Hi, I've got a rental firm that hires out small assembly and test cells, and they want a motorised linear slide to carry tooling in them. The cells get moved every few months, set up in a hurry and run into their ends. They'd take about 800 a year. Stroke is 100 mm, always level, with 15 kg on the carriage and its centre of gravity up to 60 mm above it. A full stroke may take 0.25 s, once a second, and it should repeat within 0.1 mm. We'll sell longer strokes later, so the drive must be good for 2 m/s. It joins our 105 size, so that's the body width.

It has to use the servo their cabinets already run: 220 V, 200 W, 3000 rpm, 0.64 N m rated, 1.91 peak, 60 mm flange, 11 mm shaft, 116 mm long. It bolts down with six M5, two rows 83 apart at 100 pitch, and the bed stops 50 mm past the last pair at the motor end. Leads aside, keep it within 520 long, 75 above the bed, 85 either side of the centreline and 6.5 kg. It's dry, 5 to 40 °C, and guarded at the sides, but screws get dropped on it and people lean on it: 50 N from above mustn't make it rub. Set up wrong, it'll hit its end loaded at 1 m/s, and no metal may meet metal. The cabinet wants a home and two end signals at 24 V, and a broken wire must stop it. Wear parts have to come out with hand tools.

I'd like it under 280 euros to make, without the servo. We're an ordinary machine shop: mills, lathes, grinders, saws, a laser, a press brake, welding, some printing. Castings, forgings, sections, mouldings, gear cutting and plating we buy in.

---

**How hard it must push**

1. *Thrust.* I aim for 100 mm in 0.2 s: half the stroke speeding up and half slowing down at 10 m/s², peaking at 1 m/s. With the carriage and turning parts, about 16.5 kg moves, so it takes 165 N plus rail friction. At one move a second the motor feels 165 × √0.2 = 74 N continuously.

2. *Belt, not screw.* A ball screw would repeat better than 0.1 mm, but its safe speed falls with the square of its length, which bars 2 m/s on longer strokes. A toothed belt is simply cut longer, and costs less.

3. *40 mm per motor turn.* At 3000 rpm that gives 2 m/s. Thrust is 2π × 1.91 / 0.040 = 300 N, or 285 N after 5% belt loss; rated, 95 N. Putting the belt pulley straight on the motor would need 8 teeth of 5 mm pitch, 12.7 mm across, with no room for the shaft. So the main pulley has 18 teeth (90 mm a turn), and a 24 to 54 tooth belt stage gives 2.25 to 1.

**Fitting a 116 mm motor into 85 mm**

4. *Fold it back.* A motor in line with the drive shaft would stand 38 + 116 = 154 mm from the centreline. Beside the drive block, 73.6 mm further along, it lies across the centreline: 76 mm to the front, and 77 mm to the rear over the reduction lid's screws. The 3 mm pitch belt, 15 wide, runs in a milled housing behind. The motor slides 2 mm each way; two M3 jack screws pull its threaded plate to tension the belt.

**Keeping the belt low**

5. *Idler inside the base.* The main belt is T5 polyurethane with steel cords, 22 wide. A 16-tooth idler lies wholly below the base's top edge, over a pocket that leaves 1.5 mm of floor on the bed. The drive pulley sits higher, so a straight upper run would climb toward it. A 30 mm roller on the belt's back holds that run parallel to the rails and raises the wrap on the drive pulley from about 180 to 228 degrees, 11 teeth.

6. *Tension.* I set 300 N a run, more than the 285 N peak, so the slack side never goes loose. If all the thrust fell on one run it would carry 585 N. Two M4 screws pull the idler's fork, with 3 mm of take-up, and also steer the belt.

7. *Drive shaft.* The teeth are cut in the C45 shaft itself, between two 6003 bearings. Idler and roller each turn on two 6800 bearings.

**A carriage that reaches round its roof**

8. *Two rails.* One central rail would sit where the belt must run. Two 12 mm rails, 62 apart, leave the middle free. Braking 15 kg at 10 m/s², 100 mm above the balls, over blocks 70 apart puts 150 × 100 / 70 / 2 = 107 N on each, plus about 40 N of weight. An end hit loads them most: 2.5 kN at the drive end's buffers, 82 mm below the load's centre, puts 2,500 × 82 / 70 / 2, about 1.5 kN, on each. They are rated at 2.84 kN.

9. *Cover.* A sliding strip seal wears and costs more. A rigid cover spans the end plates, and the carriage passes under it and rises on both sides. Its skirts hang to 2 mm above the carriage's bridge. A 50 N push at mid-span sags it 50 × 302³ / (48 × 69,000 × 760) = 0.55 mm, about 0.8 mm at the edge with twist.

10. *Base.* Milling 105 × 38 × 290 from solid would spoil the cost aim. A 6063 extrusion brings the channel, hollows and sensor grooves with it; only rail seats, ends, pocket and holes are machined. Carriage and cover are extruded too, so longer strokes mostly need longer cuts, though a longer cover will sag more and need stiffening.

**Being run into the ends**

11. *Buffers.* The carriage has 110 mm between polyurethane buffers, 5 mm spare at each end. The far pair is 55 long, to stop the carriage before the idler; the drive pair shows 15. A hit at 1 m/s brings 8 J. I estimate 10 mm of crush far out and 7 mm at the drive end, against 18 and 12 mm down to the screw heads.

12. *Sensors and leads.* Slot sensors are screwed to the base's grooves: home in front, two limits behind, tripping 3 mm before the buffers. The limit flag's 30 mm tab keeps the beam blocked through the crush. Each output conducts while its beam is clear, so a broken limit wire stops the axis. No lead moves; all end in keyed plugs.

**Making, at 800 a year**

- Base, cover, carriage: 6063-T6 extruded, sawn, machined, anodised.
- End plates, drive block, side cover, housing, fork, belt clamps: 6061-T6, milled. Castings would need tooling and still want the bores and faces cut.
- Idler and large pulley: bought toothed bar, sawn and turned, which saves cutting teeth. Roller: turned.
- Drive shaft: turned, hobbed, ground, nickelled. Bearing sleeves: turned and ground.
- Motor plate, lid, flags, end washer, idler flanges: laser-cut; the flags are bent.
- Buffers: turned TPU rod.
- Bought: servo, rails, bearings, belts, motor pulley, sensors, fasteners.

**Assembly and service**

1. Groove nuts, dowels and rails into the base.
2. Idler in its fork into the channel; far end plate with its buffers; draw screws.
3. Drive block with its end plate and buffers; housing; shaft from the front; carriage.
4. Thread the belt through the end plate's open notch and round the idler, then fit roller, its screw and the side cover.
5. Clamp the belt's ends from above, eight teeth each; tension; lock the fork.
6. Motor plate, motor with its pulley, large pulley, short belt, lid.
7. Cover, sensors, flags, plugs.

With payload and cover off, the belt comes out in reverse of steps 4 and 5, with the rails left alone. The bed screws are reached beside the cover by sliding the carriage out of the way.

**Check**

- Stroke 100 mm: met, 110 between buffers.
- 15 kg, once a second: force met by calculation, 165 of 285 N peak and 74 of 95 N rated. The 0.25 s is to be tested: the move takes 0.2 s, which leaves 0.05 s to settle.
- 2 m/s: met at rated motor speed.
- Repeat within 0.1 mm: to be tested. One encoder count is 40 / 10,000 = 0.004 mm, but belt stretch decides.
- Body 105 mm, given servo: met.
- Bed: met, with six M5 in two rows 83 apart at 100 pitch. The housing hangs 1 mm below bed level and starts 9 mm past its edge.
- Room: met; 466 long, 65.5 above the bed, 77 from the centreline.
- 6.5 kg: met on an estimate of 5.5 kg.
- 50 N on the cover: met by calculation, with 2 − 0.8 = 1.2 mm left at the edge. Skirts 1 mm lower would leave 0.2 mm, which the extrusions' tolerances can use up. The payload's plate clears the cover by 1.8 mm.
- Dropped screws: missed at the sides. The cover shields the belt and most of each rail, but beside it a strip 13.5 mm wide stays open from above, and a screw there can jam a guide block. The cell's guards can't reach over it, because the carriage's sides run there: before release the cover must be widened by 15 mm a side to overhang the base's rims, with plugged holes over the bed screws, and the carriage's sides moved out as far, to 51 + 15 = 66 mm from the centreline. There they would stand over the slot sensors, 1 mm above the home one, so sensors and flags must be laid out anew. The wider cover's sag must then be worked out afresh.
- 5 to 40 °C, dry: to be tested.
- End hit at 1 m/s: to be tested. The end plates are held low. At the drive end some 2.5 kN arrives 42 mm above the plate's lower edge, and the upper M4 screws see about 3.2 kN each, which must be checked against their preload and the base's threads before release.
- Signals: met. Broken wire: met for the two limits by their wiring, and still open for home, which needs a check in the cabinet. A broken home wire reads as home, so the cabinet must stop the axis if home reads with the carriage 10 mm or more away from it; the flag's tab reaches only 5 mm. Without that check the break goes unseen. The buyer must be asked whether the cabinets can do it, and a sheet asking for it must be written and packed with each slide.
- Hand tools: met for belts, buffers, rails and whole wheels or shaft. Their bearings are pressed, so they are swapped as units or need a press.
- 280 euros: not costed. The parts and work must be priced at 800 a year, wider cover included. Extrusions, toothed bar and the belt drive serve it.

Weak spots still open: a runaway at full thrust gathers 285 N × 0.11 m = 31 J, well beyond the 14 J that the buffers are sized for, so the drive's speed on this stroke must be capped at 1650 rpm, 1.1 m/s, where ½ × 16.5 × 1.1² = 10 J and the motor's push through some 14 mm of crush adds 285 N × 0.014 m = 4 J. A drive left without that cap can still overrun the buffers. The cap belongs on the same sheet; if the buyer can't promise it, the buffers must be enlarged. The limit sensors trip too late to brake from speed. The full load's inertia is roughly 37 times that of a typical 0.175 kg cm² rotor, so tuning will be soft; that ratio must be checked against the drive's own inertia limit, and settling within 0.05 s must be tested. The belt's reverse bend over a 30 mm roller needs a life test. There is no brake, so level use only.

The model doesn't yet have the wider cover or what goes with it: its cover ends 35 mm from the centreline, and the carriage's sides 51 mm.

design.py (build123d, millimetres) builds the pieces and their assembly, and ends with product, the parts list, where each made piece names the folder of its shop programs. Its other words: bodies: what moves as one, the first standing still; joins: how the copies of a body hold; joints: a tree, each at 0 in the pose drawn; flexible: thin and springy; stops: copies that meet at the end of a range; couples: gears, screws, belts and cables; cables: drawn only; order: each copy with the way it comes from, and how far; show: about six seconds of the product at work; stands: false if it is held, hung or bolted down; mounted: what a wall, door or bench holds; in_place: wound, tied or threaded where it sits; carries: the load of its use; yearly: how many are made in a year; spec: the ratings, loads, sizes and flows of such a product; drives: what moves each axis; tools: tool points with their payload; tolerances: datums, sizes and fits that matter, by piece. Part 1 of 2:

FILE: design.py
"""Semi-enclosed timing-belt linear module, size 105: 100 mm stroke, 90 mm lead, folded 200 W servo.

x runs from the far end plate to the motor, y from the body's middle to the rear, z up from the base's underside.
"""
import math

from build123d import *


UP, DOWN, RIGHT, LEFT, REAR, FRONT = (0, 0, 1), (0, 0, -1), (1, 0, 0), (-1, 0, 0), (0, 1, 0), (0, -1, 0)
SIDES = (-1, 1)

# Holes and screws, by metric thread
PITCH = {2.5: 0.45, 3: 0.5, 4: 0.7, 5: 0.8}
CLEAR = {2.5: 2.9, 3: 3.4, 4: 4.5, 5: 5.5}
COUNTERBORE = {3: 6, 4: 7.5, 5: 9}
CAP_HEAD = {3: (5.5, 2.5), 4: (7, 3), 5: (8.5, 4)}  # ISO 4762: diameter, key
PAN_HEAD = {2.5: (5, 2.1), 3: (5.6, 2.4)}  # ISO 7045: diameter, height
NUT = {3: (5.5, 2.4)}  # ISO 4032: across flats, height
FLAT_HEAD_D, FLAT_HEAD_H = 6.72, 1.86  # ISO 10642 M3
WASHER, SPRING_WASHER = (7, 3.2, 0.5), (6.2, 3.1, 0.8)  # ISO 7089 and DIN 127, M3: outside, bore, thickness
SHOULDER_HEAD, SHOULDER_NECK, SHOULDER_THREAD = (10, 4.5, 3), (3.86, 2.4), 9.5  # ISO 7379, 6 with M5: diameter, length, key
LEAD_IN = 0.3  # at the mouths of tapped and reamed holes
SEAT_LEAD_IN = 0.5  # at bearing seats and spigots
DRILL_POINT = 140
REAM_STOCK, REAM_ROOM = 0.1, 1  # left on the diameter; drilled past the reamer

# Base
BED_Z = 1  # the machine bed under the base; the reduction housing hangs this far below it
BODY_W = 105
BASE_L, BASE_H = 290, 38
PLATE_T = 12
BASE_END = PLATE_T + BASE_L
BODY_L = BASE_END + PLATE_T
HALF_W = BODY_W / 2
FOOT_CHAMFER = 1.3
GROOVE_ZS, GROOVE_MOUTH = (7, 23), 3.3
GROOVE_LIP, GROOVE_DEPTH, GROOVE_W = 1.6, 4.5, 5.8  # for ISO 4032 M3 nuts
FLUTE_Z, FLUTE_PITCH, FLUTES, FLUTE_R = 15, 1.5, 5, 0.4
RIM_Z = 30
RIM_INSET, RIM_SLOPE, RIM_T, WALL_Y = 1.5, 0.6, 2.5, 46.2
FLOOR_Z, CHANNEL_Y = 5, 22.5  # belt channel
SUMP_X, SUMP_Y, SUMP_Z, SUMP_R = (8, 103), 14.3, 1.5, 6.5  # milled into its floor for the idler and the lower run
SEAT_Z, SHOULDER_H, SEAT_RELIEF = 20, 1.5, 0.5  # milled rail seats
VOID_Y, VOID_Z, VOID_R = (25, 39.5), (4, 14), 1.5  # hollows under the rails
DIE_R = 0.4
MOUNT_Y, MOUNT_PITCH = 41.5, 100  # M5 screws into the machine bed
MOUNT_HOLES = [(BASE_L / 2 + k * MOUNT_PITCH, s * MOUNT_Y) for k in (-1, 0, 1) for s in SIDES]
END_SCREWS = [(s * 43.5, z) for s in SIDES for z in (6.5, 15.5)]  # y, z
END_THREAD = 10
END_DOWELS = [(s * 31, 17) for s in SIDES]
DOWEL_L, DOWEL_DEPTH, DOWEL_TIGHT, DOWEL_FREE = 10, 5.5, 2.98, 3.02  # 3 m6 pins: pressed into one piece, sliding in the other
DOWEL_SLIDE = 0.6  # the second pin of a pair slides in a slot, which takes up the error in their pitch

# Miniature 12 ball rails with two blocks each
RAIL_Y, RAIL_L, RAIL_W, RAIL_H, RAIL_WAIST = 31, 280, 12, 8, 10
RAIL_PITCH, RAIL_HOLES, RAIL_HOLE, RAIL_SINK = 25, 11, 3.5, 4.5
RAIL_SCREWS = [(BASE_L / 2 + (k - RAIL_HOLES // 2) * RAIL_PITCH, s * RAIL_Y) for s in SIDES for k in range(RAIL_HOLES)]
GUIDE_L, GUIDE_STEEL_L, GUIDE_W, GUIDE_H, GUIDE_GAP = 34.7, 21.7, 27, 13, 3
GUIDE_HOLES, GUIDE_THREAD = [(a * 7.5, b * 10) for a in SIDES for b in SIDES], 3.5
GUIDES = [(a * 35, b * RAIL_Y) for a in SIDES for b in SIDES]
GUIDE_TOP = SEAT_Z + GUIDE_H

# Top cover; heights from its lower edge
COVER_Z, COVER_H = 54, 9.7
COVER_L = BODY_L - 0.4  # the sawn end stays clear of the drive block
COVER_Y, COVER_TOP_Y = 35, 30  # half widths
COVER_SKIRT, COVER_KNEE, COVER_SLOPE, COVER_RISER = 2, 3.3, 7.8, 8.7
COVER_WALL, COVER_ROOF = 2, 6.2
COVER_SCREW_Y, COVER_SCREW_SEAT, COVER_THREAD = 18.5, 9, 6.2
COVER_SINK_D = FLAT_HEAD_D + 2 * (COVER_H - COVER_SCREW_SEAT)
COVER_SCREWS = [(x, s * COVER_SCREW_Y) for x in (PLATE_T / 2, BODY_L - PLATE_T / 2) for s in SIDES]

# End plates and buffers
PLATE_BOTTOM, PLATE_CHAMFER, PLATE_SHOULDER, PLATE_R = 1, 2.2, 48, 3
PLATE_TOP = COVER_Z + COVER_ROOF
PLATE_LEDGE, TONGUE_Y = COVER_Z - 0.3, COVER_Y - COVER_WALL - 0.4  # the cover's skirt straddles a tongue
PLATE_SINK = 4.5
NOTCH_Y, NOTCH_Z, NOTCH_R = 15, 13, 5  # in the drive end plate, open to the top for belt and snub roller
BUFFER_D, LONG_BUFFER_L, LONG_BUFFER_Z, SHORT_BUFFER_OUT, SHORT_BUFFER_Z = 12, 55, 46, 15, 43
# A pair of 95 Shore A at each end; the loaded carriage at 1.3 m/s, 14 J, crushes the long pair 13.6 and the short pair 8.6
LONG_BUFFER_Y, LONG_BUFFER_SINK, LONG_BUFFER_THREAD = 28.5, 22, 8.1  # the screw's head lies 18 under the tip
SHORT_BUFFER_Y, SHORT_BUFFER_SINK = 32, 16  # the screw's head lies 12 under the tip
BUFFER_POCKET_D, BUFFER_POCKET_DEPTH = 12.2, 4  # takes the short buffer's foot
SHORT_BUFFER_L = SHORT_BUFFER_OUT + BUFFER_POCKET_DEPTH

# Main belt: T5 with steel cords, set to 300 N a run, which is more than the drive's peak thrust
MAIN_PITCH, MAIN_W, MAIN_BACK, MAIN_LAND = 5, 22, 0.58, 0.42
MAIN_TOOTH = [(0.89, 1.2), (1.325, 0)]  # half a tooth: from its middle, depth under the land
MAIN_GROOVE = (2.65, 1.75, 1.25, 0.3, 0.6)  # T5 zero-gap form: mouth, floor, depth, root radius, tip radius
MAIN_TEETH, IDLER_TEETH = 18, 16
LEAD = MAIN_TEETH * MAIN_PITCH
MAIN_R, IDLER_R = LEAD / math.tau, IDLER_TEETH * MAIN_PITCH / math.tau
MAIN_OD, IDLER_OD = 2 * (MAIN_R - MAIN_LAND), 2 * (IDLER_R - MAIN_LAND)
PULLEY_FACE = 24
IDLER_X, IDLER_Z = 35, 16
BELT_TOP = IDLER_Z + IDLER_R + MAIN_BACK
ROLLER_D, ROLLER_FLANGE_D, ROLLER_FLANGE_T = 30, 32, 1.2  # keeps the upper run inside the base and 11 teeth in mesh
ROLLER_INSET = 6.5  # from the drive block's face on the end plate
ROLLER_X, ROLLER_Z = BODY_L + ROLLER_INSET, BELT_TOP + ROLLER_D / 2

# Idler and snub roller: each on two 6800 bearings, with a shouldered sleeve shut in between them
SMALL_BEARING = (10, 12.9, 19, 5)  # bore, inner ring, outside, width
BEARING_GAP, BEARING_SHOULDER_D = 16, 17
BEARING_SEAT_D = SMALL_BEARING[2] - 0.02  # N7, for bearings with C3 clearance: the outer rings turn under the belt's pull, and hold the wheel sideways
SLEEVE_L, SLEEVE_D, SLEEVE_BORE, SLEEVE_PLAY = 29, 12, 6.1, 0.1
SLEEVE_JOURNAL_D = SMALL_BEARING[0] - 0.01  # g6
CHEEK_Y = (SLEEVE_L + SLEEVE_PLAY) / 2
PIN_D, PIN_L = 6, 40  # through the idler's sleeve
ROLLER_SCREW_L, ROLLER_SCREW_FIT, ROLLER_SINK_D, ROLLER_SINK = 50, 6.02, 10.5, 6  # a shoulder screw through the roller's sleeve, under the side cover
FLANGE_D, FLANGE_T, FLANGE_SEAT_D, FLANGE_BORE = 27.5, 1.21, 21.6, 21.7
BEAD_BORE, BEAD_D, BEAD_H = BEARING_SEAT_D + 2 * LEAD_IN, 23, 0.55  # rim rolled over each flange

# Idler fork, about the pin's middle
FORK_BACK, FORK_WEB_END, FORK_NOSE, FORK_TOE, FORK_R = -19, -15, 8, 24, 3.3
FORK_Y, FORK_BOTTOM, FORK_TOP, FORK_FOOT_H = CHANNEL_Y - 0.3, FLOOR_Z - IDLER_Z, 9, 5
FORK_SLOT, FORK_LOCK_X = (13, 18), 15  # 3 of take-up, 2 of slack
DRAW_Y, DRAW_THREAD = 18.4, 12  # two screws tension and track the belt; two lock screws then clamp the fork's feet
FORK_LOCKS = [(IDLER_X + FORK_LOCK_X, s * DRAW_Y) for s in SIDES]

# Carriage; heights from its seat on the blocks
CARRIAGE_X, CARRIAGE_L, CARRIAGE_H = 232, 110, 32.5
CARRIAGE_Y = 51  # half width
CARRIAGE_SIDE_Z, CARRIAGE_CHAMFER, CARRIAGE_EDGE = 7, 1.8, 0.4
WING_Y, BRIDGE_Z = COVER_Y + 1.5, COVER_Z - 2 - GUIDE_TOP  # the cover's edge sags 0.8 under 50 N
FOOT_Y, FOOT_LIP_Y, FOOT_LIP_H, FOOT_FLOAT = RAIL_Y + GUIDE_W / 2, 46.5, 2, 0.3
KEEL_Y, KEEL_Z = 16.8, -12  # hangs between the blocks and carries the belt's ends
BELT_SEAT_Z = IDLER_Z + IDLER_OD / 2 - GUIDE_TOP
WELL_X, WELL_Y, WELL_R = 11.5, 17, 3.3  # a well at each end opens the keel's teeth to the top
TUNNEL_X, TUNNEL_Y, TUNNEL_Z = 14.5, 12, -3  # takes the belt's tails under the bridge between the wells
CARRIAGE_SCREW_Z = 13
GUIDE_SCREWS = [(x + u, y + v) for x, y in GUIDES for u, v in GUIDE_HOLES]
LAND_Y = 44
LOAD_HOLES, LOAD_THREAD = [(x, s * LAND_Y) for x in (-50, -12.5, 12.5, 50) for s in SIDES], 10  # M5 for the payload
LOAD_DOWELS, LOAD_DOWEL_DEPTH = [(0, s * LAND_Y) for s in SIDES], 8  # 5 H7
TRAVEL = BASE_L - CARRIAGE_L - LONG_BUFFER_L - SHORT_BUFFER_OUT
STROKE = 100

# Belt clamps: plates that hold the belt's ends down in the keel's teeth
CLAMP_XS, CLAMP_L, CLAMP_W, CLAMP_H = (-35, 35), 40, 33, 6.5
CLAMP_CHANNEL, CLAMP_LAND, CLAMP_GROOVE_W, CLAMP_GROOVE_DEPTH, CLAMP_TEETH = 22.6, 0.96, 2.7, 1.35, 8
CLAMP_SCREWS = [(a * 10, b * 13.7) for a in SIDES for b in SIDES]
BELT_SCREWS = [(x + u, v) for x in CLAMP_XS for u, v in CLAMP_SCREWS]  # on the carriage

# Drive block and side cover, about the drive shaft
DRIVE_L, DRIVE_H, DRIVE_R = 70, 60, 3
DRIVE_X, SHAFT_Z = BODY_L + DRIVE_L / 2, 32
DRIVE_Y = 38  # half width
DRIVE_HOLE_Y, DRIVE_SCREW_PITCH = 25.5, 19.4  # above and below the short buffers, where a key reaches them over the rails
DRIVE_SCREWS = [(a * DRIVE_HOLE_Y, SHORT_BUFFER_Z + b * DRIVE_SCREW_PITCH / 2) for a in SIDES for b in SIDES]  # y, z on the end plate
DRIVE_DOWELS = [(s * DRIVE_HOLE_Y, 10) for s in SIDES]
DRIVE_SINK, DRIVE_THREAD = 5.5, 10.8
BELT_POCKET_H, BELT_POCKET_R = 34.8, 5  # runs into the bore, which leads the belt's end round the pulley
ROLLER_POCKET_TOP, ROLLER_POCKET_DEPTH, ROLLER_POCKET_R = 28.9, 23.5, 2.5
ROLLER_AXIS = (ROLLER_X - DRIVE_X, ROLLER_Z - SHAFT_Z)
ROLLER_FIT_DEPTH = ROLLER_SCREW_L + 0.5  # the roller screw's head seats, and its shoulder rests in both walls
ROLLER_THREAD = 2 * DRIVE_Y - ROLLER_SINK - ROLLER_FIT_DEPTH
MAIN_BEARING = (17, 22.8, 35, 10)  # 6003
JOURNAL_D, JOURNAL_Y = MAIN_BEARING[0] + 0.01, 25  # m5
SPIGOT_D, SPIGOT_RELIEF_D, SPIGOT_RELIEF = MAIN_BEARING[2] - 0.04, 30, 1
SPIGOT_H = DRIVE_Y - JOURNAL_Y - MAIN_BEARING[3]
SIDE_COVER_T = 5
SIDE_COVER_GAP = 0.4  # to the end plate, so that only the spigot places the cover
SHAFT_OPENING = 20
SIDE_SCREWS, SIDE_THREAD = [(a * 24.5, b * 24.5) for a in SIDES for b in SIDES], 6

# Drive shaft; places along y
SHAFT_FRONT, SHAFT_CHAMFER = -41, 1
SHAFT_BODY_D, SHAFT_TEETH_Y = 21, 13
SHAFT_STEP, SHAFT_END, SHAFT_SEAT_D, SHAFT_THREAD = 46, 63.5, 14, 11
PULLEY_SEAT_D = SHAFT_SEAT_D - 0.01  # g6 in the pulley's H7 bore
SHAFT_KEY, SHAFT_KEY_Y, SHAFT_KEY_DEPTH, HUB_KEY_DEPTH = (5, 12, 0.3), 54.5, 3, 2.3  # DIN 6885

# Reduction: HTD 3M belt, 267 x 15
SHORT_PITCH, SHORT_W, SHORT_BACK, SHORT_LAND = 3, 15, 0.8, 0.38
SHORT_TOOTH = [(0.35, 1.15), (0.65, 0.94), (0.88, 0.55), (1.1, 0)]
SHORT_GROOVE = (2, 1.84, 1.28, 0.88, 0.3)  # HTD 3M form
LARGE_TEETH, SMALL_TEETH = 54, 24
LARGE_R, SMALL_R = LARGE_TEETH * SHORT_PITCH / math.tau, SMALL_TEETH * SHORT_PITCH / math.tau
SHORT_BELT_Y, SHORT_FACE = 60.5, 17
LARGE_HUB_D, LARGE_HUB_L, LARGE_RECESS_D, LARGE_BORE_L = 26, 6, 24, 18
END_WASHER_D, END_WASHER_T = 21, 2.66
SMALL_HUB_D, SMALL_HUB_L, SMALL_FLANGE_D, SMALL_FLANGE_T = 22, 7, 26, 1.2

# Reduction housing, about the drive shaft on the block's rear face
HOUSING_X, HOUSING_H, HOUSING_R, HOUSING_FRONT_H = (-33, 117), 66, 3, 64
HOUSING_T, HOUSING_FLOOR, HOUSING_FRONT_T = 35, 7, 10
POCKET_X, POCKET_H, POCKET_R = (-29.5, 105), 59, (12, 5)
CENTRES = 73.6
MOTOR_X = DRIVE_X + CENTRES
RECESS_L, RECESS_H, RECESS_R = 75, 60.4, 5
RECESS_DEPTH, MOTOR_SLIDE = 2, 2
HOUSING_SCREWS = [(a * 15, b * 21) for a in SIDES for b in SIDES]
HOUSING_DOWEL = (26, 0)
LID_T, LID_THREAD = 1.52, 7.5
LID_SCREWS = [(x, s * 28.5) for x in (-28.5, 112.5) for s in SIDES]
MOTOR_PLATE_W, MOTOR_PLATE_H, MOTOR_PLATE_T, MOTOR_PLATE_R, MOTOR_PLATE_BORE = 57, POCKET_H - 0.4, 6.35, 5, 30  # slides in the pocket
JACK_Z, JACK_SINK, JACK_THREAD = 19, 3.5, 11.5  # two screws through the housing's end hold that plate and tension the belt
JACK_SCREWS = [(HOUSING_FLOOR + MOTOR_PLATE_T / 2, s * JACK_Z) for s in SIDES]  # y, z

# Servo, about its shaft on the flange's face; lengths toward its rear
MOTOR_W, MOTOR_R, MOTOR_HOLE_CIRCLE, MOTOR_CHANNEL = 60, 5, 70, 10
MOTOR_HOLES = [(a * MOTOR_HOLE_CIRCLE / math.sqrt(8), b * MOTOR_HOLE_CIRCLE / math.sqrt(8)) for a in SIDES for b in SIDES]
MOTOR_L, MOTOR_FRAME_L, MOTOR_FLANGE_T, MOTOR_SEAMS = 116, 94, 6.5, (18, 82)
PILOT_D, PILOT_H, MOTOR_SHAFT_D, MOTOR_SHAFT_L = 50, 3, 11, 30  # 60 mm servo face
MOTOR_KEY, MOTOR_KEY_Y, MOTOR_KEY_DEPTH, SMALL_KEY_DEPTH = (4, 20, 0.2), 14.5, 2.5, 1.8  # DIN 6885
CAP_D, CAP_END_D, CAP_RIB_W, CAP_SEAM = 56, 36, 23, 0.8
CAP_CONE_L = 10
MOTOR_REAR_SCREWS = [(s * x, s * z) for s in SIDES for x, z in ((16.4, 26.4), (26.4, -16.4))]
ENCODER_HOOD = ((30, 23), (35.3, 23), (38.5, 23), (41.2, 20))  # x, height
POWER_HOOD = ((30, 36), (30.8, 36), (35.8, 36), (43.3, 30))
ENCODER_HOOD_Y, POWER_HOOD_Y = (-115, -96), (-70, -44)
HOOD_BOSS_D = 7
MOTOR_LEAD_D, MOTOR_LEAD_X, ENCODER_LEAD_Z, POWER_LEAD_Z = 6, 37.4, 6, -11
MOTOR_Y = DRIVE_Y + RECESS_DEPTH
MOTOR_SHOULDER_D = 13  # on the shaft; the pulley's hub stops on it, in line with the belt
MOTOR_SHOULDER_H = SHORT_BELT_Y - MOTOR_Y - SHORT_FACE / 2 - SMALL_FLANGE_T - SMALL_HUB_L

# Slot sensors, about the middle of their ears, and flags, about the middle of their holes
SENSOR_T, SENSOR_Z, SENSOR_EARS, SENSOR_HOLES, SENSOR_HOLE = 6.4, (-6.2, 16), 26.2, 19.5, (4.2, 3.2)
SENSOR_W, SENSOR_SLOT, SENSOR_SLOT_DEPTH, SENSOR_EAR_T = 13.4, 5, 9, 4
TERMINAL, TERMINAL_PITCH, TERMINAL_L, TERMINAL_GUARD_L = (0.4, 0.8), 2.54, 6.2, 4.5
TERMINAL_Y, TERMINAL_Z = HALF_W + SENSOR_W / 2, GROOVE_ZS[1] + SENSOR_Z[0]
SOCKET_T, SOCKET_W, SOCKET_H, SOCKET_GRIP = 3.2, 11, 6.7, 0.04  # the home lead plugs onto the terminals, which its contacts grip
SENSOR_LEAD_D, LEAD_BEND = 2.2, 7.5
HOME_X = CARRIAGE_X
LIMIT_TAB_L, LIMIT_LEAD = 30, 3  # the rear flag trips a limit so far before its buffer, and keeps it dark through the whole crush
LIMIT_XS = (CARRIAGE_X - TRAVEL + LIMIT_LEAD - LIMIT_TAB_L / 2, CARRIAGE_X - LIMIT_LEAD + LIMIT_TAB_L / 2)  # on the rear groove
LIMIT_TOP = 14.5  # a low type, which stays under the base's rim
CLIP_XS, CLIP_W, CLIP_T, CLIP_TAB = (146, 208), 7, 1, 3.5  # on the rear lower groove
CLIP_R = SENSOR_LEAD_D / 2 + CLIP_T
FLAG_T, FLAG_BEND_R, FLAG_CORNER_R = 1.21, 1, 1
FLAG_Z, FLAG_HOLES, FLAG_THREAD = 52, 40, 6
FLAG_STRIP_L, FLAG_STRIP_Z, FLAG_STEP_Z = 60, (-6, 4), -4.8
FLAG_BLADE_L, FLAG_BLADE_Z, FLAG_TAB_L, FLAG_TAB_Z = 50, -13, 10, -19.8
FLAG_RELIEF_W, FLAG_RELIEF_Z = 1.3, -3.2  # bend reliefs beside the blade
FLAG_REACH = 9  # from the carriage's side to the blade's outer face

# Keyed plugs at the leads' ends: columns, rows, place on the machine's bed
PLUG_PITCH, PLUG_L = 4.2, 24
POWER_PLUG, ENCODER_PLUG = (2, 2, (285, 98)), (5, 3, (285, 138))
SENSOR_PLUG, HOME_PLUG = (3, 2, (sum(CLIP_XS) / 2, 100)), (3, 1, (HOME_X, -85))


# ---------------------------------------------------------------- features

def facing(way, points):
    """Places at the points, with z along the way."""
    return [Plane(point, z_dir=way).location for point in points]


def both_sides(half):
    """A symmetric outline from its half."""
    return half + [(-u, *rest) for u, *rest in reversed(half)]


def rounded_box(u0, u1, v0, v1, radius=0):
    return [(u0, v0, radius), (u1, v0, radius), (u1, v1, radius), (u0, v1, radius)]


def outline(corners):
    """A face through corners (u, v) or (u, v, radius), counter-clockwise."""
    with BuildSketch() as sketch:
        Polygon(*[corner[:2] for corner in corners], align=None)
        for radius in {corner[2] for corner in corners if len(corner) > 2} - {0}:
            rounded = [(u, v, 0) for u, v, *r in corners if r == [radius]]
            fillet([sketch.vertices().sort_by_distance(point)[0] for point in rounded], radius)
    return sketch.sketch


def turned(profile):
    """A solid of revolution about z through (diameter, z)."""
    with BuildPart() as solid:
        with BuildSketch(Plane.XZ):
            Polygon(*[(d / 2, z) for d, z in profile], align=None)
        revolve(axis=Axis.Z)
    return solid.part


def tap_drill(d):
    return round(d - PITCH[d], 2)


def reamer_drill(d):
    return round(d - REAM_STOCK, 1)


def drill_point(d):
    return d / 2 / math.tan(math.radians(DRILL_POINT / 2))


def mouth(d, lead_in):
    return [(0, 0), (d + 2 * lead_in, 0), (d, -lead_in)] if lead_in else [(0, 0), (d, 0)]


def blind_hole(d, depth, pilot, drilled):
    return turned([*mouth(d, LEAD_IN), (d, -depth), (pilot, -depth), (pilot, -drilled), (0, -drilled - drill_point(pilot))])


def tapped_hole(d, depth):
    add(blind_hole(d, depth, tap_drill(d), depth + 3 * PITCH[d]), mode=Mode.SUBTRACT)


def dowel_hole(d, depth=DOWEL_DEPTH):
    add(blind_hole(d, depth, reamer_drill(d), depth + REAM_ROOM), mode=Mode.SUBTRACT)


def dowel_slot(point, way, along, depth):
    with BuildSketch(Plane(point, x_dir=along, z_dir=way)) as slot:
        SlotCenterToCenter(DOWEL_SLIDE, DOWEL_FREE)
    extrude(slot.sketch, -depth, mode=Mode.SUBTRACT)


def plain_hole(d, depth, lead_in=0):
    add(turned([*mouth(d, lead_in), (d, -depth), (0, -depth)]), mode=Mode.SUBTRACT)


def counterbored_hole(d, sink, depth):
    plain_hole(COUNTERBORE[d], sink)
    plain_hole(CLEAR[d], depth)


def pocket(plane, corners, depth, lead_in=0):
    """Sunk into the face on which the plane lies, against the plane's z."""
    extrude(plane * outline(corners), -depth, mode=Mode.SUBTRACT)
    if lead_in:
        with BuildSketch(plane) as rim:
            add(outline(corners))
            offset(amount=lead_in)
        extrude(rim.sketch, -lead_in, taper=45, mode=Mode.SUBTRACT)


def pulley_section(teeth, outside_d, groove):
    """A timing pulley's teeth; the first groove lies on +x."""
    width, floor, depth, root_r, tip_r = groove
    rim = math.sqrt(outside_d**2 - width**2) / 2
    root = outside_d / 2 - depth
    space = outline([(root, -floor / 2, root_r), (rim, -width / 2), (rim + 1, 0), (rim, width / 2), (root, floor / 2, root_r)])
    with BuildSketch() as section:
        Circle(outside_d / 2)
        with PolarLocations(0, teeth):
            add(space, mode=Mode.SUBTRACT)
        fillet([corner for corner in section.vertices() if math.isclose(math.hypot(corner.X, corner.Y), outside_d / 2, abs_tol=0.01)], tip_r)
    return section.sketch


class BeltPath:
    """A pitch line, clockwise round wheels (x, z, radius); a negative radius touches the belt's back."""

    def __init__(self, wheels, pitch, first_tooth):
        self.wheels, self.first_tooth, self.runs, self.wraps = wheels, first_tooth, [], []
        for (x0, z0, r0), (x1, z1, r1) in zip(wheels, wheels[1:] + wheels[:1]):
            span = math.hypot(x1 - x0, z1 - z0)
            self.runs.append((math.atan2(z1 - z0, x1 - x0) - math.asin((r0 - r1) / span), math.sqrt(span**2 - (r0 - r1) ** 2)))
        for k, (heading, _) in enumerate(self.runs):
            r = wheels[(k + 1) % len(wheels)][2]
            self.wraps.append(abs(r) * ((heading - self.runs[(k + 1) % len(wheels)][0]) * math.copysign(1, r) % math.tau))
        self.length = sum(run for _, run in self.runs) + sum(self.wraps)
        self.teeth = round(self.length / pitch)
        self.pitch = self.length / self.teeth

    def point(self, s, out=0.0):
        """The place s along the belt from the first wheel's top, and so far toward its back."""
        s %= self.length
        for k, ((heading, run), wrap) in enumerate(zip(self.runs, self.wraps)):
            if s <= run + wrap + 1e-9:
                x, z, r = self.wheels[(k + 1) % len(self.wheels)]
                ahead, angle = min(s - run, 0), heading - max(s - run, 0) / r
                return x - (r + out) * math.sin(angle) + ahead * math.cos(angle), z + (r + out) * math.cos(angle) + ahead * math.sin(angle)
            s -= run + wrap

    def wrap_start(self, wheel):
        k = (wheel - 1) % len(self.wheels)
        return sum(run for _, run in self.runs[: k + 1]) + sum(self.wraps[:k])

    def groove_angle(self, wheel):
        """Degrees about +y from +x to a belt tooth on that wheel."""
        tooth = self.first_tooth + math.ceil((self.wrap_start(wheel) - self.first_tooth) / self.pitch) * self.pitch
        x, z = self.point(tooth)
        return math.degrees(math.atan2(self.wheels[wheel][1] - z, x - self.wheels[wheel][0]))


MAIN_PATH = BeltPath([(IDLER_X, IDLER_Z, IDLER_R), (ROLLER_X, ROLLER_Z, -ROLLER_D / 2 - MAIN_BACK), (DRIVE_X, SHAFT_Z, MAIN_R)],
                     MAIN_PITCH, CARRIAGE_X - IDLER_X + MAIN_PITCH / 2)
DRIVE_TURN = MAIN_PATH.groove_angle(2)
SHORT_PATH = BeltPath([(DRIVE_X, SHAFT_Z, LARGE_R), (MOTOR_X, SHAFT_Z, SMALL_R)], SHORT_PITCH, 0)
LARGE_TURN_TO_MESH = (DRIVE_TURN - SHORT_PATH.groove_angle(0)) % (360 / LARGE_TEETH)
SHORT_PATH.first_tooth = LARGE_R * math.radians(LARGE_TURN_TO_MESH)


# ---------------------------------------------------------------- body

def base_section(stock=0.0):
    """The extrusion; stock stands on the rail seats and their shoulders until they are milled."""
    lip, floor, rail = HALF_W - GROOVE_LIP, HALF_W - GROOVE_DEPTH, RAIL_Y - RAIL_W / 2 + stock
    rim, land = HALF_W - RIM_INSET, RAIL_Y + RAIL_W / 2 + SEAT_RELIEF
    half = [(HALF_W - FOOT_CHAMFER, 0), (HALF_W, FOOT_CHAMFER)]
    for z in GROOVE_ZS:
        groove = [(HALF_W, GROOVE_MOUTH / 2), (lip, GROOVE_MOUTH / 2), (lip, GROOVE_W / 2, DIE_R), (floor, GROOVE_W / 2, DIE_R)]
        half += [(y, z - h, *r) for y, h, *r in groove] + [(y, z + h, *r) for y, h, *r in reversed(groove)]
    half += [(HALF_W, RIM_Z), (rim, RIM_Z + RIM_SLOPE), (rim, BASE_H, DIE_R), (rim - RIM_T, BASE_H, DIE_R), (rim - RIM_T, RIM_Z), (WALL_Y, RIM_Z - 2),
             (WALL_Y, SEAT_Z - SEAT_RELIEF, DIE_R), (land, SEAT_Z - SEAT_RELIEF), (land, SEAT_Z + stock), (rail, SEAT_Z + stock),
             (rail, SEAT_Z + SHOULDER_H), (CHANNEL_Y, SEAT_Z + SHOULDER_H, DIE_R), (CHANNEL_Y, FLOOR_Z, DIE_R)]
    with BuildSketch() as section:
        add(outline(both_sides(half)))
        for side in SIDES:
            add(outline(rounded_box(*sorted(side * y for y in VOID_Y), *VOID_Z, VOID_R)), mode=Mode.SUBTRACT)
        with Locations((0, FLUTE_Z)), GridLocations(BODY_W, FLUTE_PITCH, 2, FLUTES):
            Circle(FLUTE_R, mode=Mode.SUBTRACT)
    return section.sketch


SUMP = rounded_box(*SUMP_X, -SUMP_Y, SUMP_Y, SUMP_R)


def make_base():
    with BuildPart() as base:
        extrude(Plane.YZ * base_section(), BASE_L, dir=RIGHT)
        with Locations(*[(x, y, SEAT_Z) for x, y in RAIL_SCREWS]):
            plain_hole(3, SEAT_Z - VOID_Z[1], LEAD_IN)  # M3
        with Locations(*[(x, y, SEAT_Z) for x, y in MOUNT_HOLES]):
            counterbored_hole(5, SEAT_Z - VOID_Z[0], SEAT_Z)
        for x, way in ((0, LEFT), (BASE_L, RIGHT)):
            with Locations(*facing(way, [(x, y, z) for y, z in END_SCREWS])):
                tapped_hole(4, END_THREAD)
            with Locations(*facing(way, [(x, y, z) for y, z in END_DOWELS])):
                dowel_hole(DOWEL_TIGHT)
        pocket(Plane.XY.offset(FLOOR_Z), SUMP, FLOOR_Z - SUMP_Z)
        with Locations(*[(x - PLATE_T, y, FLOOR_Z) for x, y in FORK_LOCKS]):
            plain_hole(3, FLOOR_Z, LEAD_IN)  # M3, lock the idler fork
    return base.part


def cover_section():
    inner = COVER_Y - COVER_WALL
    half = [(inner - COVER_ROOF + COVER_SKIRT, COVER_ROOF), (inner, COVER_SKIRT), (inner, 0, DIE_R), (COVER_Y, 0, DIE_R), (COVER_Y, COVER_SKIRT),
            (COVER_TOP_Y + COVER_SLOPE - COVER_KNEE, COVER_KNEE), (COVER_TOP_Y, COVER_SLOPE), (COVER_TOP_Y, COVER_RISER)]
    with BuildSketch() as section:
        add(outline(both_sides(half)))
        with BuildLine():
            ThreePointArc((COVER_TOP_Y, COVER_RISER), (0, COVER_H), (-COVER_TOP_Y, COVER_RISER))
            Line((-COVER_TOP_Y, COVER_RISER), (COVER_TOP_Y, COVER_RISER))
        make_face()
    return section.sketch


def make_top_cover():
    with BuildPart() as cover:
        extrude(Plane.YZ * cover_section(), COVER_L, dir=RIGHT)
        with Locations(*[(x, y, COVER_H) for x, y in COVER_SCREWS]):
            CounterSinkHole(CLEAR[3] / 2, COVER_SINK_D / 2, COVER_H, 90)
    return cover.part


def plate_corners():
    """The end plates' outline, before the ledges for the cover are cut."""
    top_y, knee = TONGUE_Y - COVER_ROOF + COVER_SKIRT, COVER_Z + COVER_SKIRT
    return both_sides([(HALF_W - PLATE_CHAMFER, PLATE_BOTTOM), (HALF_W, PLATE_BOTTOM + PLATE_CHAMFER), (HALF_W, PLATE_SHOULDER, PLATE_R),
                       (COVER_Y, PLATE_SHOULDER, PLATE_R), (COVER_Y, knee + TONGUE_Y - COVER_Y + 0.5), (TONGUE_Y, knee), (top_y, PLATE_TOP)])


def end_plate(outer, inner):
    """What both end plates share; outer and inner are each face's x and the way it looks."""
    with BuildPart() as plate:
        extrude(Plane.YZ * outline(plate_corners()), PLATE_T, dir=RIGHT)
        with BuildSketch(Plane.XY.offset(PLATE_LEDGE)):
            with Locations(*[(PLATE_T / 2, s * (TONGUE_Y + PLATE_R)) for s in SIDES]):
                Rectangle(PLATE_T, 2 * PLATE_R)
        extrude(amount=COVER_ROOF, mode=Mode.SUBTRACT)
        with Locations(*facing(outer[1], [(outer[0], y, z) for y, z in END_SCREWS])):
            counterbored_hole(4, PLATE_SINK, PLATE_T)
        with Locations(*facing(inner[1], [(inner[0], y, z) for y, z in END_DOWELS])):
            dowel_hole(DOWEL_FREE)
        dowel_slot((inner[0], *END_DOWELS[1]), inner[1], REAR, DOWEL_DEPTH)
        with Locations(*[(PLATE_T / 2, s * COVER_SCREW_Y, PLATE_TOP) for s in SIDES]):
            tapped_hole(3, COVER_THREAD)
    return plate.part


LONG_BUFFER_HOLES = [(s * LONG_BUFFER_Y, LONG_BUFFER_Z) for s in SIDES]
SHORT_BUFFER_HOLES = [(s * SHORT_BUFFER_Y, SHORT_BUFFER_Z) for s in SIDES]
NOTCH = rounded_box(-NOTCH_Y, NOTCH_Y, NOTCH_Z, PLATE_TOP + 2 * NOTCH_R, NOTCH_R)


def make_far_end_plate():
    with BuildPart() as plate:
        add(end_plate((0, LEFT), (PLATE_T, RIGHT)))
        with Locations(*facing(RIGHT, [(PLATE_T, y, z) for y, z in LONG_BUFFER_HOLES])):
            tapped_hole(4, LONG_BUFFER_THREAD)
        with Locations(*facing(LEFT, [(0, s * DRAW_Y, IDLER_Z) for s in SIDES])):
            counterbored_hole(4, PLATE_SINK, PLATE_T)
    return plate.part


def make_drive_end_plate():
    with BuildPart() as plate:
        add(end_plate((PLATE_T, RIGHT), (0, LEFT)))
        pocket(Plane.YZ.offset(PLATE_T), NOTCH, PLATE_T)
        with Locations(*facing(LEFT, [(0, y, z) for y, z in SHORT_BUFFER_HOLES])):
            plain_hole(BUFFER_POCKET_D, BUFFER_POCKET_DEPTH, LEAD_IN)
        with Locations(*facing(LEFT, [(BUFFER_POCKET_DEPTH, y, z) for y, z in SHORT_BUFFER_HOLES])):
            plain_hole(4, PLATE_T - BUFFER_POCKET_DEPTH, LEAD_IN)  # M4
        with Locations(*facing(LEFT, [(0, y, z) for y, z in DRIVE_SCREWS])):
            counterbored_hole(5, DRIVE_SINK, PLATE_T)
        with Locations(*facing(RIGHT, [(PLATE_T, y, z) for y, z in DRIVE_DOWELS])):
            dowel_hole(DOWEL_FREE)
        dowel_slot((PLATE_T, *DRIVE_DOWELS[1]), RIGHT, REAR, DOWEL_DEPTH)
    return plate.part


def buffer(length, sink):
    with BuildPart() as rod:
        Cylinder(BUFFER_D / 2, length, align=(Align.CENTER, Align.CENTER, Align.MIN))
        with Locations((0, 0, length)):
            counterbored_hole(4, sink, length)
    return rod.part


def make_long_buffer():
    return buffer(LONG_BUFFER_L, LONG_BUFFER_SINK)


def make_short_buffer():
    return buffer(SHORT_BUFFER_L, SHORT_BUFFER_SINK)


# ---------------------------------------------------------------- carriage

def carriage_section(stock=0.0):
    """The extrusion; stock stands on the lands, the blocks' seats and the keel's sides until they are milled."""
    slope = CARRIAGE_SIDE_Z - (BASE_H - GUIDE_TOP)
    half = [(KEEL_Y + stock, KEEL_Z), (KEEL_Y + stock, -stock), (FOOT_Y - stock, -stock), (FOOT_Y - stock, -FOOT_LIP_H),
            (FOOT_LIP_Y, -FOOT_LIP_H, DIE_R), (FOOT_LIP_Y, CARRIAGE_SIDE_Z - slope), (FOOT_LIP_Y + slope, CARRIAGE_SIDE_Z),
            (CARRIAGE_Y - CARRIAGE_CHAMFER, CARRIAGE_SIDE_Z), (CARRIAGE_Y, CARRIAGE_SIDE_Z + CARRIAGE_CHAMFER),
            (CARRIAGE_Y, CARRIAGE_H + stock), (WING_Y, CARRIAGE_H + stock), (WING_Y, BRIDGE_Z, 1)]
    return outline(both_sides(half))


WELLS = [rounded_box(*sorted((s * WELL_X, s * (CARRIAGE_L / 2 + 2 * WELL_R))), -WELL_Y, WELL_Y, WELL_R) for s in SIDES]
TUNNEL = rounded_box(-TUNNEL_X, TUNNEL_X, -TUNNEL_Y, TUNNEL_Y, WELL_R)


def make_carriage():
    with BuildPart() as carriage:
        extrude(Plane.YZ * carriage_section(), CARRIAGE_L / 2, both=True)
        chamfer(carriage.edges().filter_by(Axis.X).group_by(Axis.Z)[-1], CARRIAGE_EDGE)
        with Locations((0, -FOOT_Y, 0)):  # the rear lip is the blocks' datum; the front row floats
            Box(CARRIAGE_L, 2 * FOOT_FLOAT, FOOT_LIP_H, align=(Align.CENTER, Align.CENTER, Align.MAX), mode=Mode.SUBTRACT)
        for well in WELLS:
            pocket(Plane.XY.offset(BRIDGE_Z), well, BRIDGE_Z - BELT_SEAT_Z)
        pocket(Plane((0, 0, KEEL_Z), x_dir=RIGHT, z_dir=DOWN), TUNNEL, TUNNEL_Z - KEEL_Z)
        with BuildSketch(Plane.XY.offset(BELT_SEAT_Z)):
            with Locations(*[(x, 0) for x in CLAMP_XS]), GridLocations(MAIN_PITCH, 1, CLAMP_TEETH, 1):
                SlotCenterToCenter(MAIN_W, CLAMP_GROOVE_W, rotation=90)
        extrude(amount=-CLAMP_GROOVE_DEPTH, mode=Mode.SUBTRACT)
        with Locations(*[(x, y, BELT_SEAT_Z) for x, y in BELT_SCREWS]):
            plain_hole(3, BELT_SEAT_Z - KEEL_Z, LEAD_IN)  # M3
        with Locations(*[(x, y, CARRIAGE_H) for x, y in GUIDE_SCREWS]):
            counterbored_hole(3, CARRIAGE_H - CARRIAGE_SCREW_Z, CARRIAGE_H)
        with Locations(*[(x, y, CARRIAGE_H) for x, y in LOAD_HOLES]):
            tapped_hole(5, LOAD_THREAD)
        with Locations(*[(x, y, CARRIAGE_H) for x, y in LOAD_DOWELS]):
            dowel_hole(5, LOAD_DOWEL_DEPTH)
        for side, way in zip(SIDES, (FRONT, REAR)):
            with Locations(*facing(way, [(s * FLAG_HOLES / 2, side * CARRIAGE_Y, FLAG_Z - GUIDE_TOP) for s in SIDES])):
                tapped_hole(3, FLAG_THREAD)
    return carriage.part


def make_belt_clamp():
    with BuildPart() as clamp:
        Box(CLAMP_L, CLAMP_W, CLAMP_H, align=(Align.CENTER, Align.CENTER, Align.MIN))
        Box(CLAMP_L, CLAMP_CHANNEL, 2 * CLAMP_LAND, mode=Mode.SUBTRACT)
        with Locations(*[(x, y, CLAMP_H) for x, y in CLAMP_SCREWS]):
            plain_hole(CLEAR[3], CLAMP_H)
    return clamp.part


FLAG_STRIP = [(-FLAG_STRIP_L / 2, FLAG_STRIP_Z[1], FLAG_CORNER_R), (-FLAG_STRIP_L / 2, FLAG_STRIP_Z[0], FLAG_CORNER_R),
              (-FLAG_BLADE_L / 2 - FLAG_RELIEF_W, FLAG_STRIP_Z[0]), (-FLAG_BLADE_L / 2 - FLAG_RELIEF_W, FLAG_RELIEF_Z), (-FLAG_BLADE_L / 2, FLAG_RELIEF_Z)]


def flag_blade(tab_l):
    return [(-FLAG_BLADE_L / 2, FLAG_BLADE_Z, FLAG_CORNER_R), (-tab_l / 2, FLAG_BLADE_Z), (-tab_l / 2, FLAG_TAB_Z, FLAG_CORNER_R)]


def sensor_flag(tab_l):
    inner, outer, under = FLAG_BEND_R, FLAG_BEND_R + FLAG_T, FLAG_STEP_Z - FLAG_T
    joggle = [(0, FLAG_RELIEF_Z), (-FLAG_T, FLAG_RELIEF_Z), (-FLAG_T, FLAG_STEP_Z, inner), (-FLAG_REACH, FLAG_STEP_Z, outer),
              (-FLAG_REACH, FLAG_BLADE_Z + 2), (FLAG_T - FLAG_REACH, FLAG_BLADE_Z + 2), (FLAG_T - FLAG_REACH, under, inner), (0, under, outer)]
    with BuildPart() as flag:
        extrude(Plane.XZ * outline(both_sides(FLAG_STRIP)), FLAG_T, dir=FRONT)
        extrude(Plane.YZ * outline(joggle), FLAG_BLADE_L / 2, both=True)
        blade = outline(both_sides([(-FLAG_BLADE_L / 2, FLAG_BLADE_Z + 2)] + flag_blade(tab_l)))
        extrude(Plane.XZ.offset(FLAG_REACH) * blade, FLAG_T, dir=REAR)
        with Locations(*facing(REAR, [(s * FLAG_HOLES / 2, 0, 0) for s in SIDES])):
            plain_hole(CLEAR[3], FLAG_T)
    return flag.part


def make_flag():
    return sensor_flag(FLAG_TAB_L)


def make_limit_flag():
    return sensor_flag(LIMIT_TAB_L)


# ---------------------------------------------------------------- idler and snub roller

FORK_FOOT_Z = FORK_BOTTOM + FORK_FOOT_H
FORK_CHEEK = [(FORK_BACK, FORK_BOTTOM), (FORK_TOE, FORK_BOTTOM), (FORK_TOE, FORK_FOOT_Z), (FORK_NOSE, FORK_FOOT_Z), (FORK_NOSE, FORK_TOP), (FORK_BACK, FORK_TOP)]
FORK_GAP = rounded_box(FORK_WEB_END, FORK_TOE + 2 * FORK_R, -CHEEK_Y, CHEEK_Y, FORK_R)
FORK_SLOTS = [(sum(FORK_SLOT) / 2, s * DRAW_Y) for s in SIDES]


def make_idler_fork():
    with BuildPart() as fork:
        extrude(Plane.XZ * outline(FORK_CHEEK), FORK_Y, both=True)
        chamfer(fork.edges().filter_by(Axis.X).group_by(Axis.Z)[0], SEAT_LEAD_IN)
        pocket(Plane.XY.offset(FORK_TOP), FORK_GAP, FORK_TOP - FORK_BOTTOM, SEAT_LEAD_IN)
        with BuildSketch(Plane.XY.offset(FORK_FOOT_Z)):
            with Locations(*FORK_SLOTS):
                SlotCenterToCenter(FORK_SLOT[1] - FORK_SLOT[0], CLEAR[3])
        extrude(amount=-FORK_FOOT_H, mode=Mode.SUBTRACT)
        with Locations(*facing(REAR, [(0, FORK_Y, 0)])):
            plain_hole(PIN_D, 2 * FORK_Y, SEAT_LEAD_IN)
        with Locations((0, DRAW_Y, FORK_TOP)):
            plain_hole(4, FORK_TOP, LEAD_IN)  # M4 set screw on the pin
        with Locations(*facing(LEFT, [(FORK_BACK, s * DRAW_Y, 0) for s in SIDES])):
            tapped_hole(4, DRAW_THREAD)
    return fork.part


def bearing_seats(face):
    """Half the bore of a wheel on two 6800 bearings, from that face to its middle."""
    return [(BEARING_SEAT_D + 2 * LEAD_IN, face), (BEARING_SEAT_D, face - LEAD_IN), (BEARING_SEAT_D, BEARING_GAP / 2), (BEARING_SHOULDER_D, BEARING_GAP / 2)]


def both_ends(half):
    return half + [(d, -z) for d, z in reversed(half)]


def idler_pulley(rim_d, rim_h):
    """The idler with a rim of that diameter and height outside each flange's seat."""
    side = PULLEY_FACE / 2
    face = side + FLANGE_T
    half = [(FLANGE_SEAT_D, face), (rim_d, face), (rim_d, face + rim_h), (BEAD_BORE, face + rim_h)]
    with BuildPart() as pulley:
        extrude(pulley_section(IDLER_TEETH, IDLER_OD, MAIN_GROOVE), side, both=True)
        Cylinder(BEAD_BORE / 2, PULLEY_FACE, mode=Mode.SUBTRACT)
        add(turned(both_ends(list(dict.fromkeys(half)) + bearing_seats(face))))
    return pulley.part


def make_idler_pulley():
    return idler_pulley(BEAD_D, BEAD_H)


def ring(outside, bore, length):
    with BuildPart() as part:
        with BuildSketch():
            Circle(outside / 2)
            Circle(bore / 2, mode=Mode.SUBTRACT)
        extrude(amount=length)
    return part.part


def make_idler_flange():
    return ring(FLANGE_D, FLANGE_BORE, FLANGE_T)


def make_snub_roller():
    side = PULLEY_FACE / 2
    face = side + ROLLER_FLANGE_T
    with BuildPart() as roller:
        add(turned(both_ends([(ROLLER_D, side), (ROLLER_FLANGE_D, side), (ROLLER_FLANGE_D, face)] + bearing_seats(face))))
    return roller.part


def sleeve_end(stock=0.0):
    """The sleeve's outside from one end to its shoulder; stock stands on the journal until it is ground."""
    end, shoulder, journal = SLEEVE_L / 2, (BEARING_GAP - SLEEVE_PLAY) / 2, SLEEVE_JOURNAL_D + 2 * stock
    return [(SLEEVE_JOURNAL_D - 2 * SEAT_LEAD_IN, end), (journal, end - SEAT_LEAD_IN - stock), (journal, shoulder), (SLEEVE_D, shoulder)]


def make_bearing_sleeve():
    end = SLEEVE_L / 2
    with BuildPart() as sleeve:
        add(turned(both_ends([(SLEEVE_BORE, end - SEAT_LEAD_IN), (SLEEVE_BORE + 2 * SEAT_LEAD_IN, end), *sleeve_end()])))
    return sleeve.part


# ---------------------------------------------------------------- drive block

DRIVE_OUTLINE = [(-DRIVE_L / 2, -DRIVE_H / 2), (DRIVE_L / 2, -DRIVE_H / 2, DRIVE_R), (DRIVE_L / 2, DRIVE_H / 2, DRIVE_R), (-DRIVE_L / 2, DRIVE_H / 2)]
SIDE_COVER_OUTLINE = [(max(x, SIDE_COVER_GAP - DRIVE_L / 2), *rest) for x, *rest in DRIVE_OUTLINE]
BELT_POCKET = rounded_box(-CHEEK_Y, CHEEK_Y, -BELT_POCKET_H / 2, BELT_POCKET_H / 2, BELT_POCKET_R)
ROLLER_POCKET = rounded_box(-CHEEK_Y, CHEEK_Y, -BELT_POCKET_H / 2, ROLLER_POCKET_TOP, ROLLER_POCKET_R)

def make_drive_block():
    with BuildPart() as block:
        extrude(Plane.XZ * outline(DRIVE_OUTLINE), DRIVE_Y, both=True)
        for side, way in zip(SIDES, (FRONT, REAR)):
            with Locations(*facing(way, [(0, side * DRIVE_Y, 0)])):
                plain_hole(MAIN_BEARING[2], DRIVE_Y, SEAT_LEAD_IN)
        joint = Plane((-DRIVE_L / 2, 0, 0), x_dir=FRONT, z_dir=LEFT)
        pocket(joint, ROLLER_POCKET, ROLLER_POCKET_DEPTH, LEAD_IN)
        pocket(joint, BELT_POCKET, DRIVE_L / 2)
        with Locations(*facing(FRONT, [(ROLLER_AXIS[0], -DRIVE_Y, ROLLER_AXIS[1])])):
            plain_hole(ROLLER_SINK_D, ROLLER_SINK)
        with Locations(*facing(FRONT, [(ROLLER_AXIS[0], ROLLER_SINK - DRIVE_Y, ROLLER_AXIS[1])])):
            dowel_hole(ROLLER_SCREW_FIT, ROLLER_FIT_DEPTH)
        with Locations(*facing(REAR, [(ROLLER_AXIS[0], DRIVE_Y, ROLLER_AXIS[1])])):
            plain_hole(5, ROLLER_THREAD, LEAD_IN)  # M5
        with Locations(*facing(LEFT, [(-DRIVE_L / 2, y, z - SHAFT_Z) for y, z in DRIVE_SCREWS])):
            tapped_hole(5, DRIVE_THREAD)
        with Locations(*facing(LEFT, [(-DRIVE_L / 2, y, z - SHAFT_Z) for y, z in DRIVE_DOWELS])):
            dowel_hole(DOWEL_TIGHT)
        with Locations(*facing(FRONT, [(x, -DRIVE_Y, z) for x, z in SIDE_SCREWS])):
            tapped_hole(2.5, SIDE_THREAD)
        with Locations(*facing(REAR, [(x, DRIVE_Y, z) for x, z in HOUSING_SCREWS])):
            tapped_hole(5, DRIVE_THREAD)
        with Locations(*facing(REAR, [(HOUSING_DOWEL[0], DRIVE_Y, HOUSING_DOWEL[1])])):
            dowel_hole(DOWEL_TIGHT)
    return block.part


def spigot(height):
    """Centres a cover in the block's bore, and bears on the bearing's outer ring only."""
    return turned([(0, 0), (SPIGOT_D, 0), (SPIGOT_D, height - SEAT_LEAD_IN), (SPIGOT_D - 2 * SEAT_LEAD_IN, height),
                   (SPIGOT_RELIEF_D, height), (SPIGOT_RELIEF_D, height - SPIGOT_RELIEF), (0, height - SPIGOT_RELIEF)])


def make_side_cover():
    with BuildPart() as cover:
        with Locations((DRIVE_L / 2, 0, 0)):
            Box(DRIVE_L - SIDE_COVER_GAP, SIDE_COVER_T, DRIVE_H, align=(Align.MAX, Align.MAX, Align.CENTER))
        fillet([edge for edge in cover.edges() if edge.center().X > -DRIVE_L / 2 + 1 and edge.center().Y < -1], DRIVE_R)
        with Locations(*facing(REAR, [(0, 0, 0)])):
            add(spigot(SPIGOT_H))
        with Locations(*facing(FRONT, [(0, -SIDE_COVER_T, 0)])):
            plain_hole(SHAFT_OPENING, SIDE_COVER_T + SPIGOT_H)
        with Locations(*facing(FRONT, [(x, -SIDE_COVER_T, z) for x, z in SIDE_SCREWS])):
            plain_hole(CLEAR[2.5], SIDE_COVER_T)
    return cover.part


def shaft_profile(stock=0.0):
    """Diameters and places, without the teeth; stock stands on the journals and the pulley's seat until they are ground."""
    journal, seat = JOURNAL_D + 2 * stock, PULLEY_SEAT_D + 2 * stock
    return [(MAIN_BEARING[0] - 2 * SHAFT_CHAMFER, SHAFT_FRONT), (journal, SHAFT_FRONT + SHAFT_CHAMFER + stock), (journal, -JOURNAL_Y),
            (SHAFT_BODY_D, -JOURNAL_Y), (SHAFT_BODY_D, JOURNAL_Y), (journal, JOURNAL_Y), (journal, SHAFT_STEP - LEAD_IN - stock),
            (MAIN_BEARING[0] - 2 * LEAD_IN, SHAFT_STEP), (seat, SHAFT_STEP), (seat, SHAFT_END - SEAT_LEAD_IN - stock), (SHAFT_SEAT_D - 2 * SEAT_LEAD_IN, SHAFT_END)]


def make_drive_shaft():
    with BuildPart() as shaft:
        add(turned([(0, SHAFT_FRONT), *shaft_profile(), (0, SHAFT_END)]))
        extrude(pulley_section(MAIN_TEETH, MAIN_OD, MAIN_GROOVE), SHAFT_TEETH_Y, both=True)
        with BuildSketch(Plane.YZ.offset(SHAFT_SEAT_D / 2)):
            with Locations((0, SHAFT_KEY_Y)):
                SlotOverall(SHAFT_KEY[1], SHAFT_KEY[0], rotation=90)
        extrude(amount=-SHAFT_KEY_DEPTH, mode=Mode.SUBTRACT)
        with Locations((0, 0, SHAFT_END)):
            tapped_hole(5, SHAFT_THREAD)
    return shaft.part


# ---------------------------------------------------------------- reduction

HOUSING_OUTLINE = rounded_box(*HOUSING_X, -HOUSING_H / 2, HOUSING_H / 2, HOUSING_R)
HOUSING_POCKET = [(POCKET_X[0], -POCKET_H / 2, POCKET_R[0]), (POCKET_X[1], -POCKET_H / 2, POCKET_R[1]),
                  (POCKET_X[1], POCKET_H / 2, POCKET_R[1]), (POCKET_X[0], POCKET_H / 2, POCKET_R[0])]
MOTOR_RECESS = rounded_box(CENTRES - RECESS_L / 2, CENTRES + RECESS_L / 2, -RECESS_H / 2, RECESS_H / 2, RECESS_R)
PILOT_SLOT_W = PILOT_D + 0.06
HOUSING_SPIGOT_H = SPIGOT_H - 0.3  # leaves the rear bearing its end float


def make_reduction_housing():
    with BuildPart() as housing:
        extrude(Plane.XZ * outline(HOUSING_OUTLINE), HOUSING_T, dir=REAR)
        with BuildSketch(Plane.XZ):
            with Locations((sum(HOUSING_X) / 2, 0)), GridLocations(1, HOUSING_H, 1, 2):
                Rectangle(HOUSING_X[1] - HOUSING_X[0], HOUSING_H - HOUSING_FRONT_H)
        extrude(amount=-HOUSING_FRONT_T, mode=Mode.SUBTRACT)
        extrude(Plane.XZ.offset(-HOUSING_FLOOR) * outline(HOUSING_POCKET), HOUSING_T, dir=REAR, mode=Mode.SUBTRACT)
        pocket(Plane.XZ, MOTOR_RECESS, RECESS_DEPTH, SEAT_LEAD_IN)
        with Locations(*facing(FRONT, [(0, 0, 0)])):
            add(spigot(HOUSING_SPIGOT_H))
        with BuildSketch(Plane.XZ.offset(-HOUSING_FLOOR)):
            Circle(SHAFT_OPENING / 2)
            with Locations(*HOUSING_SCREWS):
                Circle(CLEAR[5] / 2)
            with Locations((CENTRES, 0)):  # the motor slides in these slots to tension the belt
                SlotCenterToCenter(2 * MOTOR_SLIDE, PILOT_SLOT_W)
                with Locations(*MOTOR_HOLES):
                    SlotCenterToCenter(2 * MOTOR_SLIDE, CLEAR[4])
        extrude(amount=HOUSING_FLOOR + SPIGOT_H, mode=Mode.SUBTRACT)
        with Locations(*facing(FRONT, [(HOUSING_DOWEL[0], 0, HOUSING_DOWEL[1])])):
            plain_hole(DOWEL_FREE, HOUSING_FLOOR, LEAD_IN)
        dowel_slot((HOUSING_DOWEL[0], 0, HOUSING_DOWEL[1]), FRONT, RIGHT, HOUSING_FLOOR)
        with Locations(*facing(REAR, [(x, HOUSING_T, z) for x, z in LID_SCREWS])):
            tapped_hole(3, LID_THREAD)
        with Locations(*facing(RIGHT, [(HOUSING_X[1], y, z) for y, z in JACK_SCREWS])):
            counterbored_hole(3, JACK_SINK, HOUSING_X[1] - POCKET_X[1])
    return housing.part


def make_reduction_lid():
    with BuildPart() as lid:
        with BuildSketch():
            add(outline(HOUSING_OUTLINE))
            with Locations(*LID_SCREWS):
                Circle(CLEAR[3] / 2, mode=Mode.SUBTRACT)
        extrude(amount=LID_T)
    return lid.part


def make_motor_plate():
    with BuildPart() as plate:
        with BuildSketch():
            RectangleRounded(MOTOR_PLATE_W, MOTOR_PLATE_H, MOTOR_PLATE_R)
            Circle(MOTOR_PLATE_BORE / 2, mode=Mode.SUBTRACT)
        extrude(amount=MOTOR_PLATE_T)
        with Locations(*[(x, y, MOTOR_PLATE_T) for x, y in MOTOR_HOLES]):
            plain_hole(4, MOTOR_PLATE_T, LEAD_IN)  # M4
        with Locations(*facing(RIGHT, [(MOTOR_PLATE_W / 2, s * JACK_Z, MOTOR_PLATE_T / 2) for s in SIDES])):
            tapped_hole(3, JACK_THREAD)
    return plate.part


LARGE_OD, LARGE_L = 2 * (LARGE_R - SHORT_LAND), LARGE_HUB_L + SHORT_FACE


def make_large_pulley():
    with BuildPart() as pulley:
        extrude(Plane.XY.offset(LARGE_HUB_L) * pulley_section(LARGE_TEETH, LARGE_OD, SHORT_GROOVE), SHORT_FACE)
        Cylinder(LARGE_HUB_D / 2, LARGE_HUB_L, align=(Align.CENTER, Align.CENTER, Align.MIN))
        with Locations(*facing(DOWN, [(0, 0, 0)])):
            plain_hole(SHAFT_SEAT_D, LARGE_L, LEAD_IN)
        with Locations((0, 0, LARGE_L)):
            plain_hole(LARGE_RECESS_D, LARGE_L - LARGE_BORE_L)
        Box(SHAFT_SEAT_D / 2 + HUB_KEY_DEPTH, SHAFT_KEY[0], LARGE_L, align=(Align.MIN, Align.CENTER, Align.MIN), mode=Mode.SUBTRACT)
    return pulley.part


def make_end_washer():
    return ring(END_WASHER_D, CLEAR[5], END_WASHER_T)


# ---------------------------------------------------------------- bought units

def timing_belt(path, width, back, land, tooth):
    half = [(u, -land - depth) for u, depth in tooth]
    shape = [(-u, h) for u, h in reversed(half)] + half
    teeth = [path.point(path.first_tooth + k * path.pitch + u, h) for k in range(path.teeth) for u, h in shape]
    with BuildPart() as belt:
        with BuildSketch(Plane.XZ):
            with BuildLine():
                s = 0
                for (_, run), wrap in zip(path.runs, path.wraps):
                    Line(path.point(s, back), path.point(s + run, back))
                    ThreePointArc(*[path.point(s + run + f * wrap, back) for f in (0, 0.5, 1)])
                    s += run + wrap
            make_face()
            Polygon(*reversed(teeth), align=None, mode=Mode.SUBTRACT)
        extrude(amount=width / 2, both=True)
    return belt.part


def make_main_belt():
    return timing_belt(MAIN_PATH, MAIN_W, MAIN_BACK, MAIN_LAND, MAIN_TOOTH)


def make_reduction_belt():
    return timing_belt(SHORT_PATH, SHORT_W, SHORT_BACK, SHORT_LAND, SHORT_TOOTH)


SMALL_SCREW_STARTS = ((RIGHT, MOTOR_SHAFT_D / 2 - MOTOR_KEY_DEPTH + MOTOR_KEY[0]), (REAR, MOTOR_SHAFT_D / 2))  # on the key, on the shaft
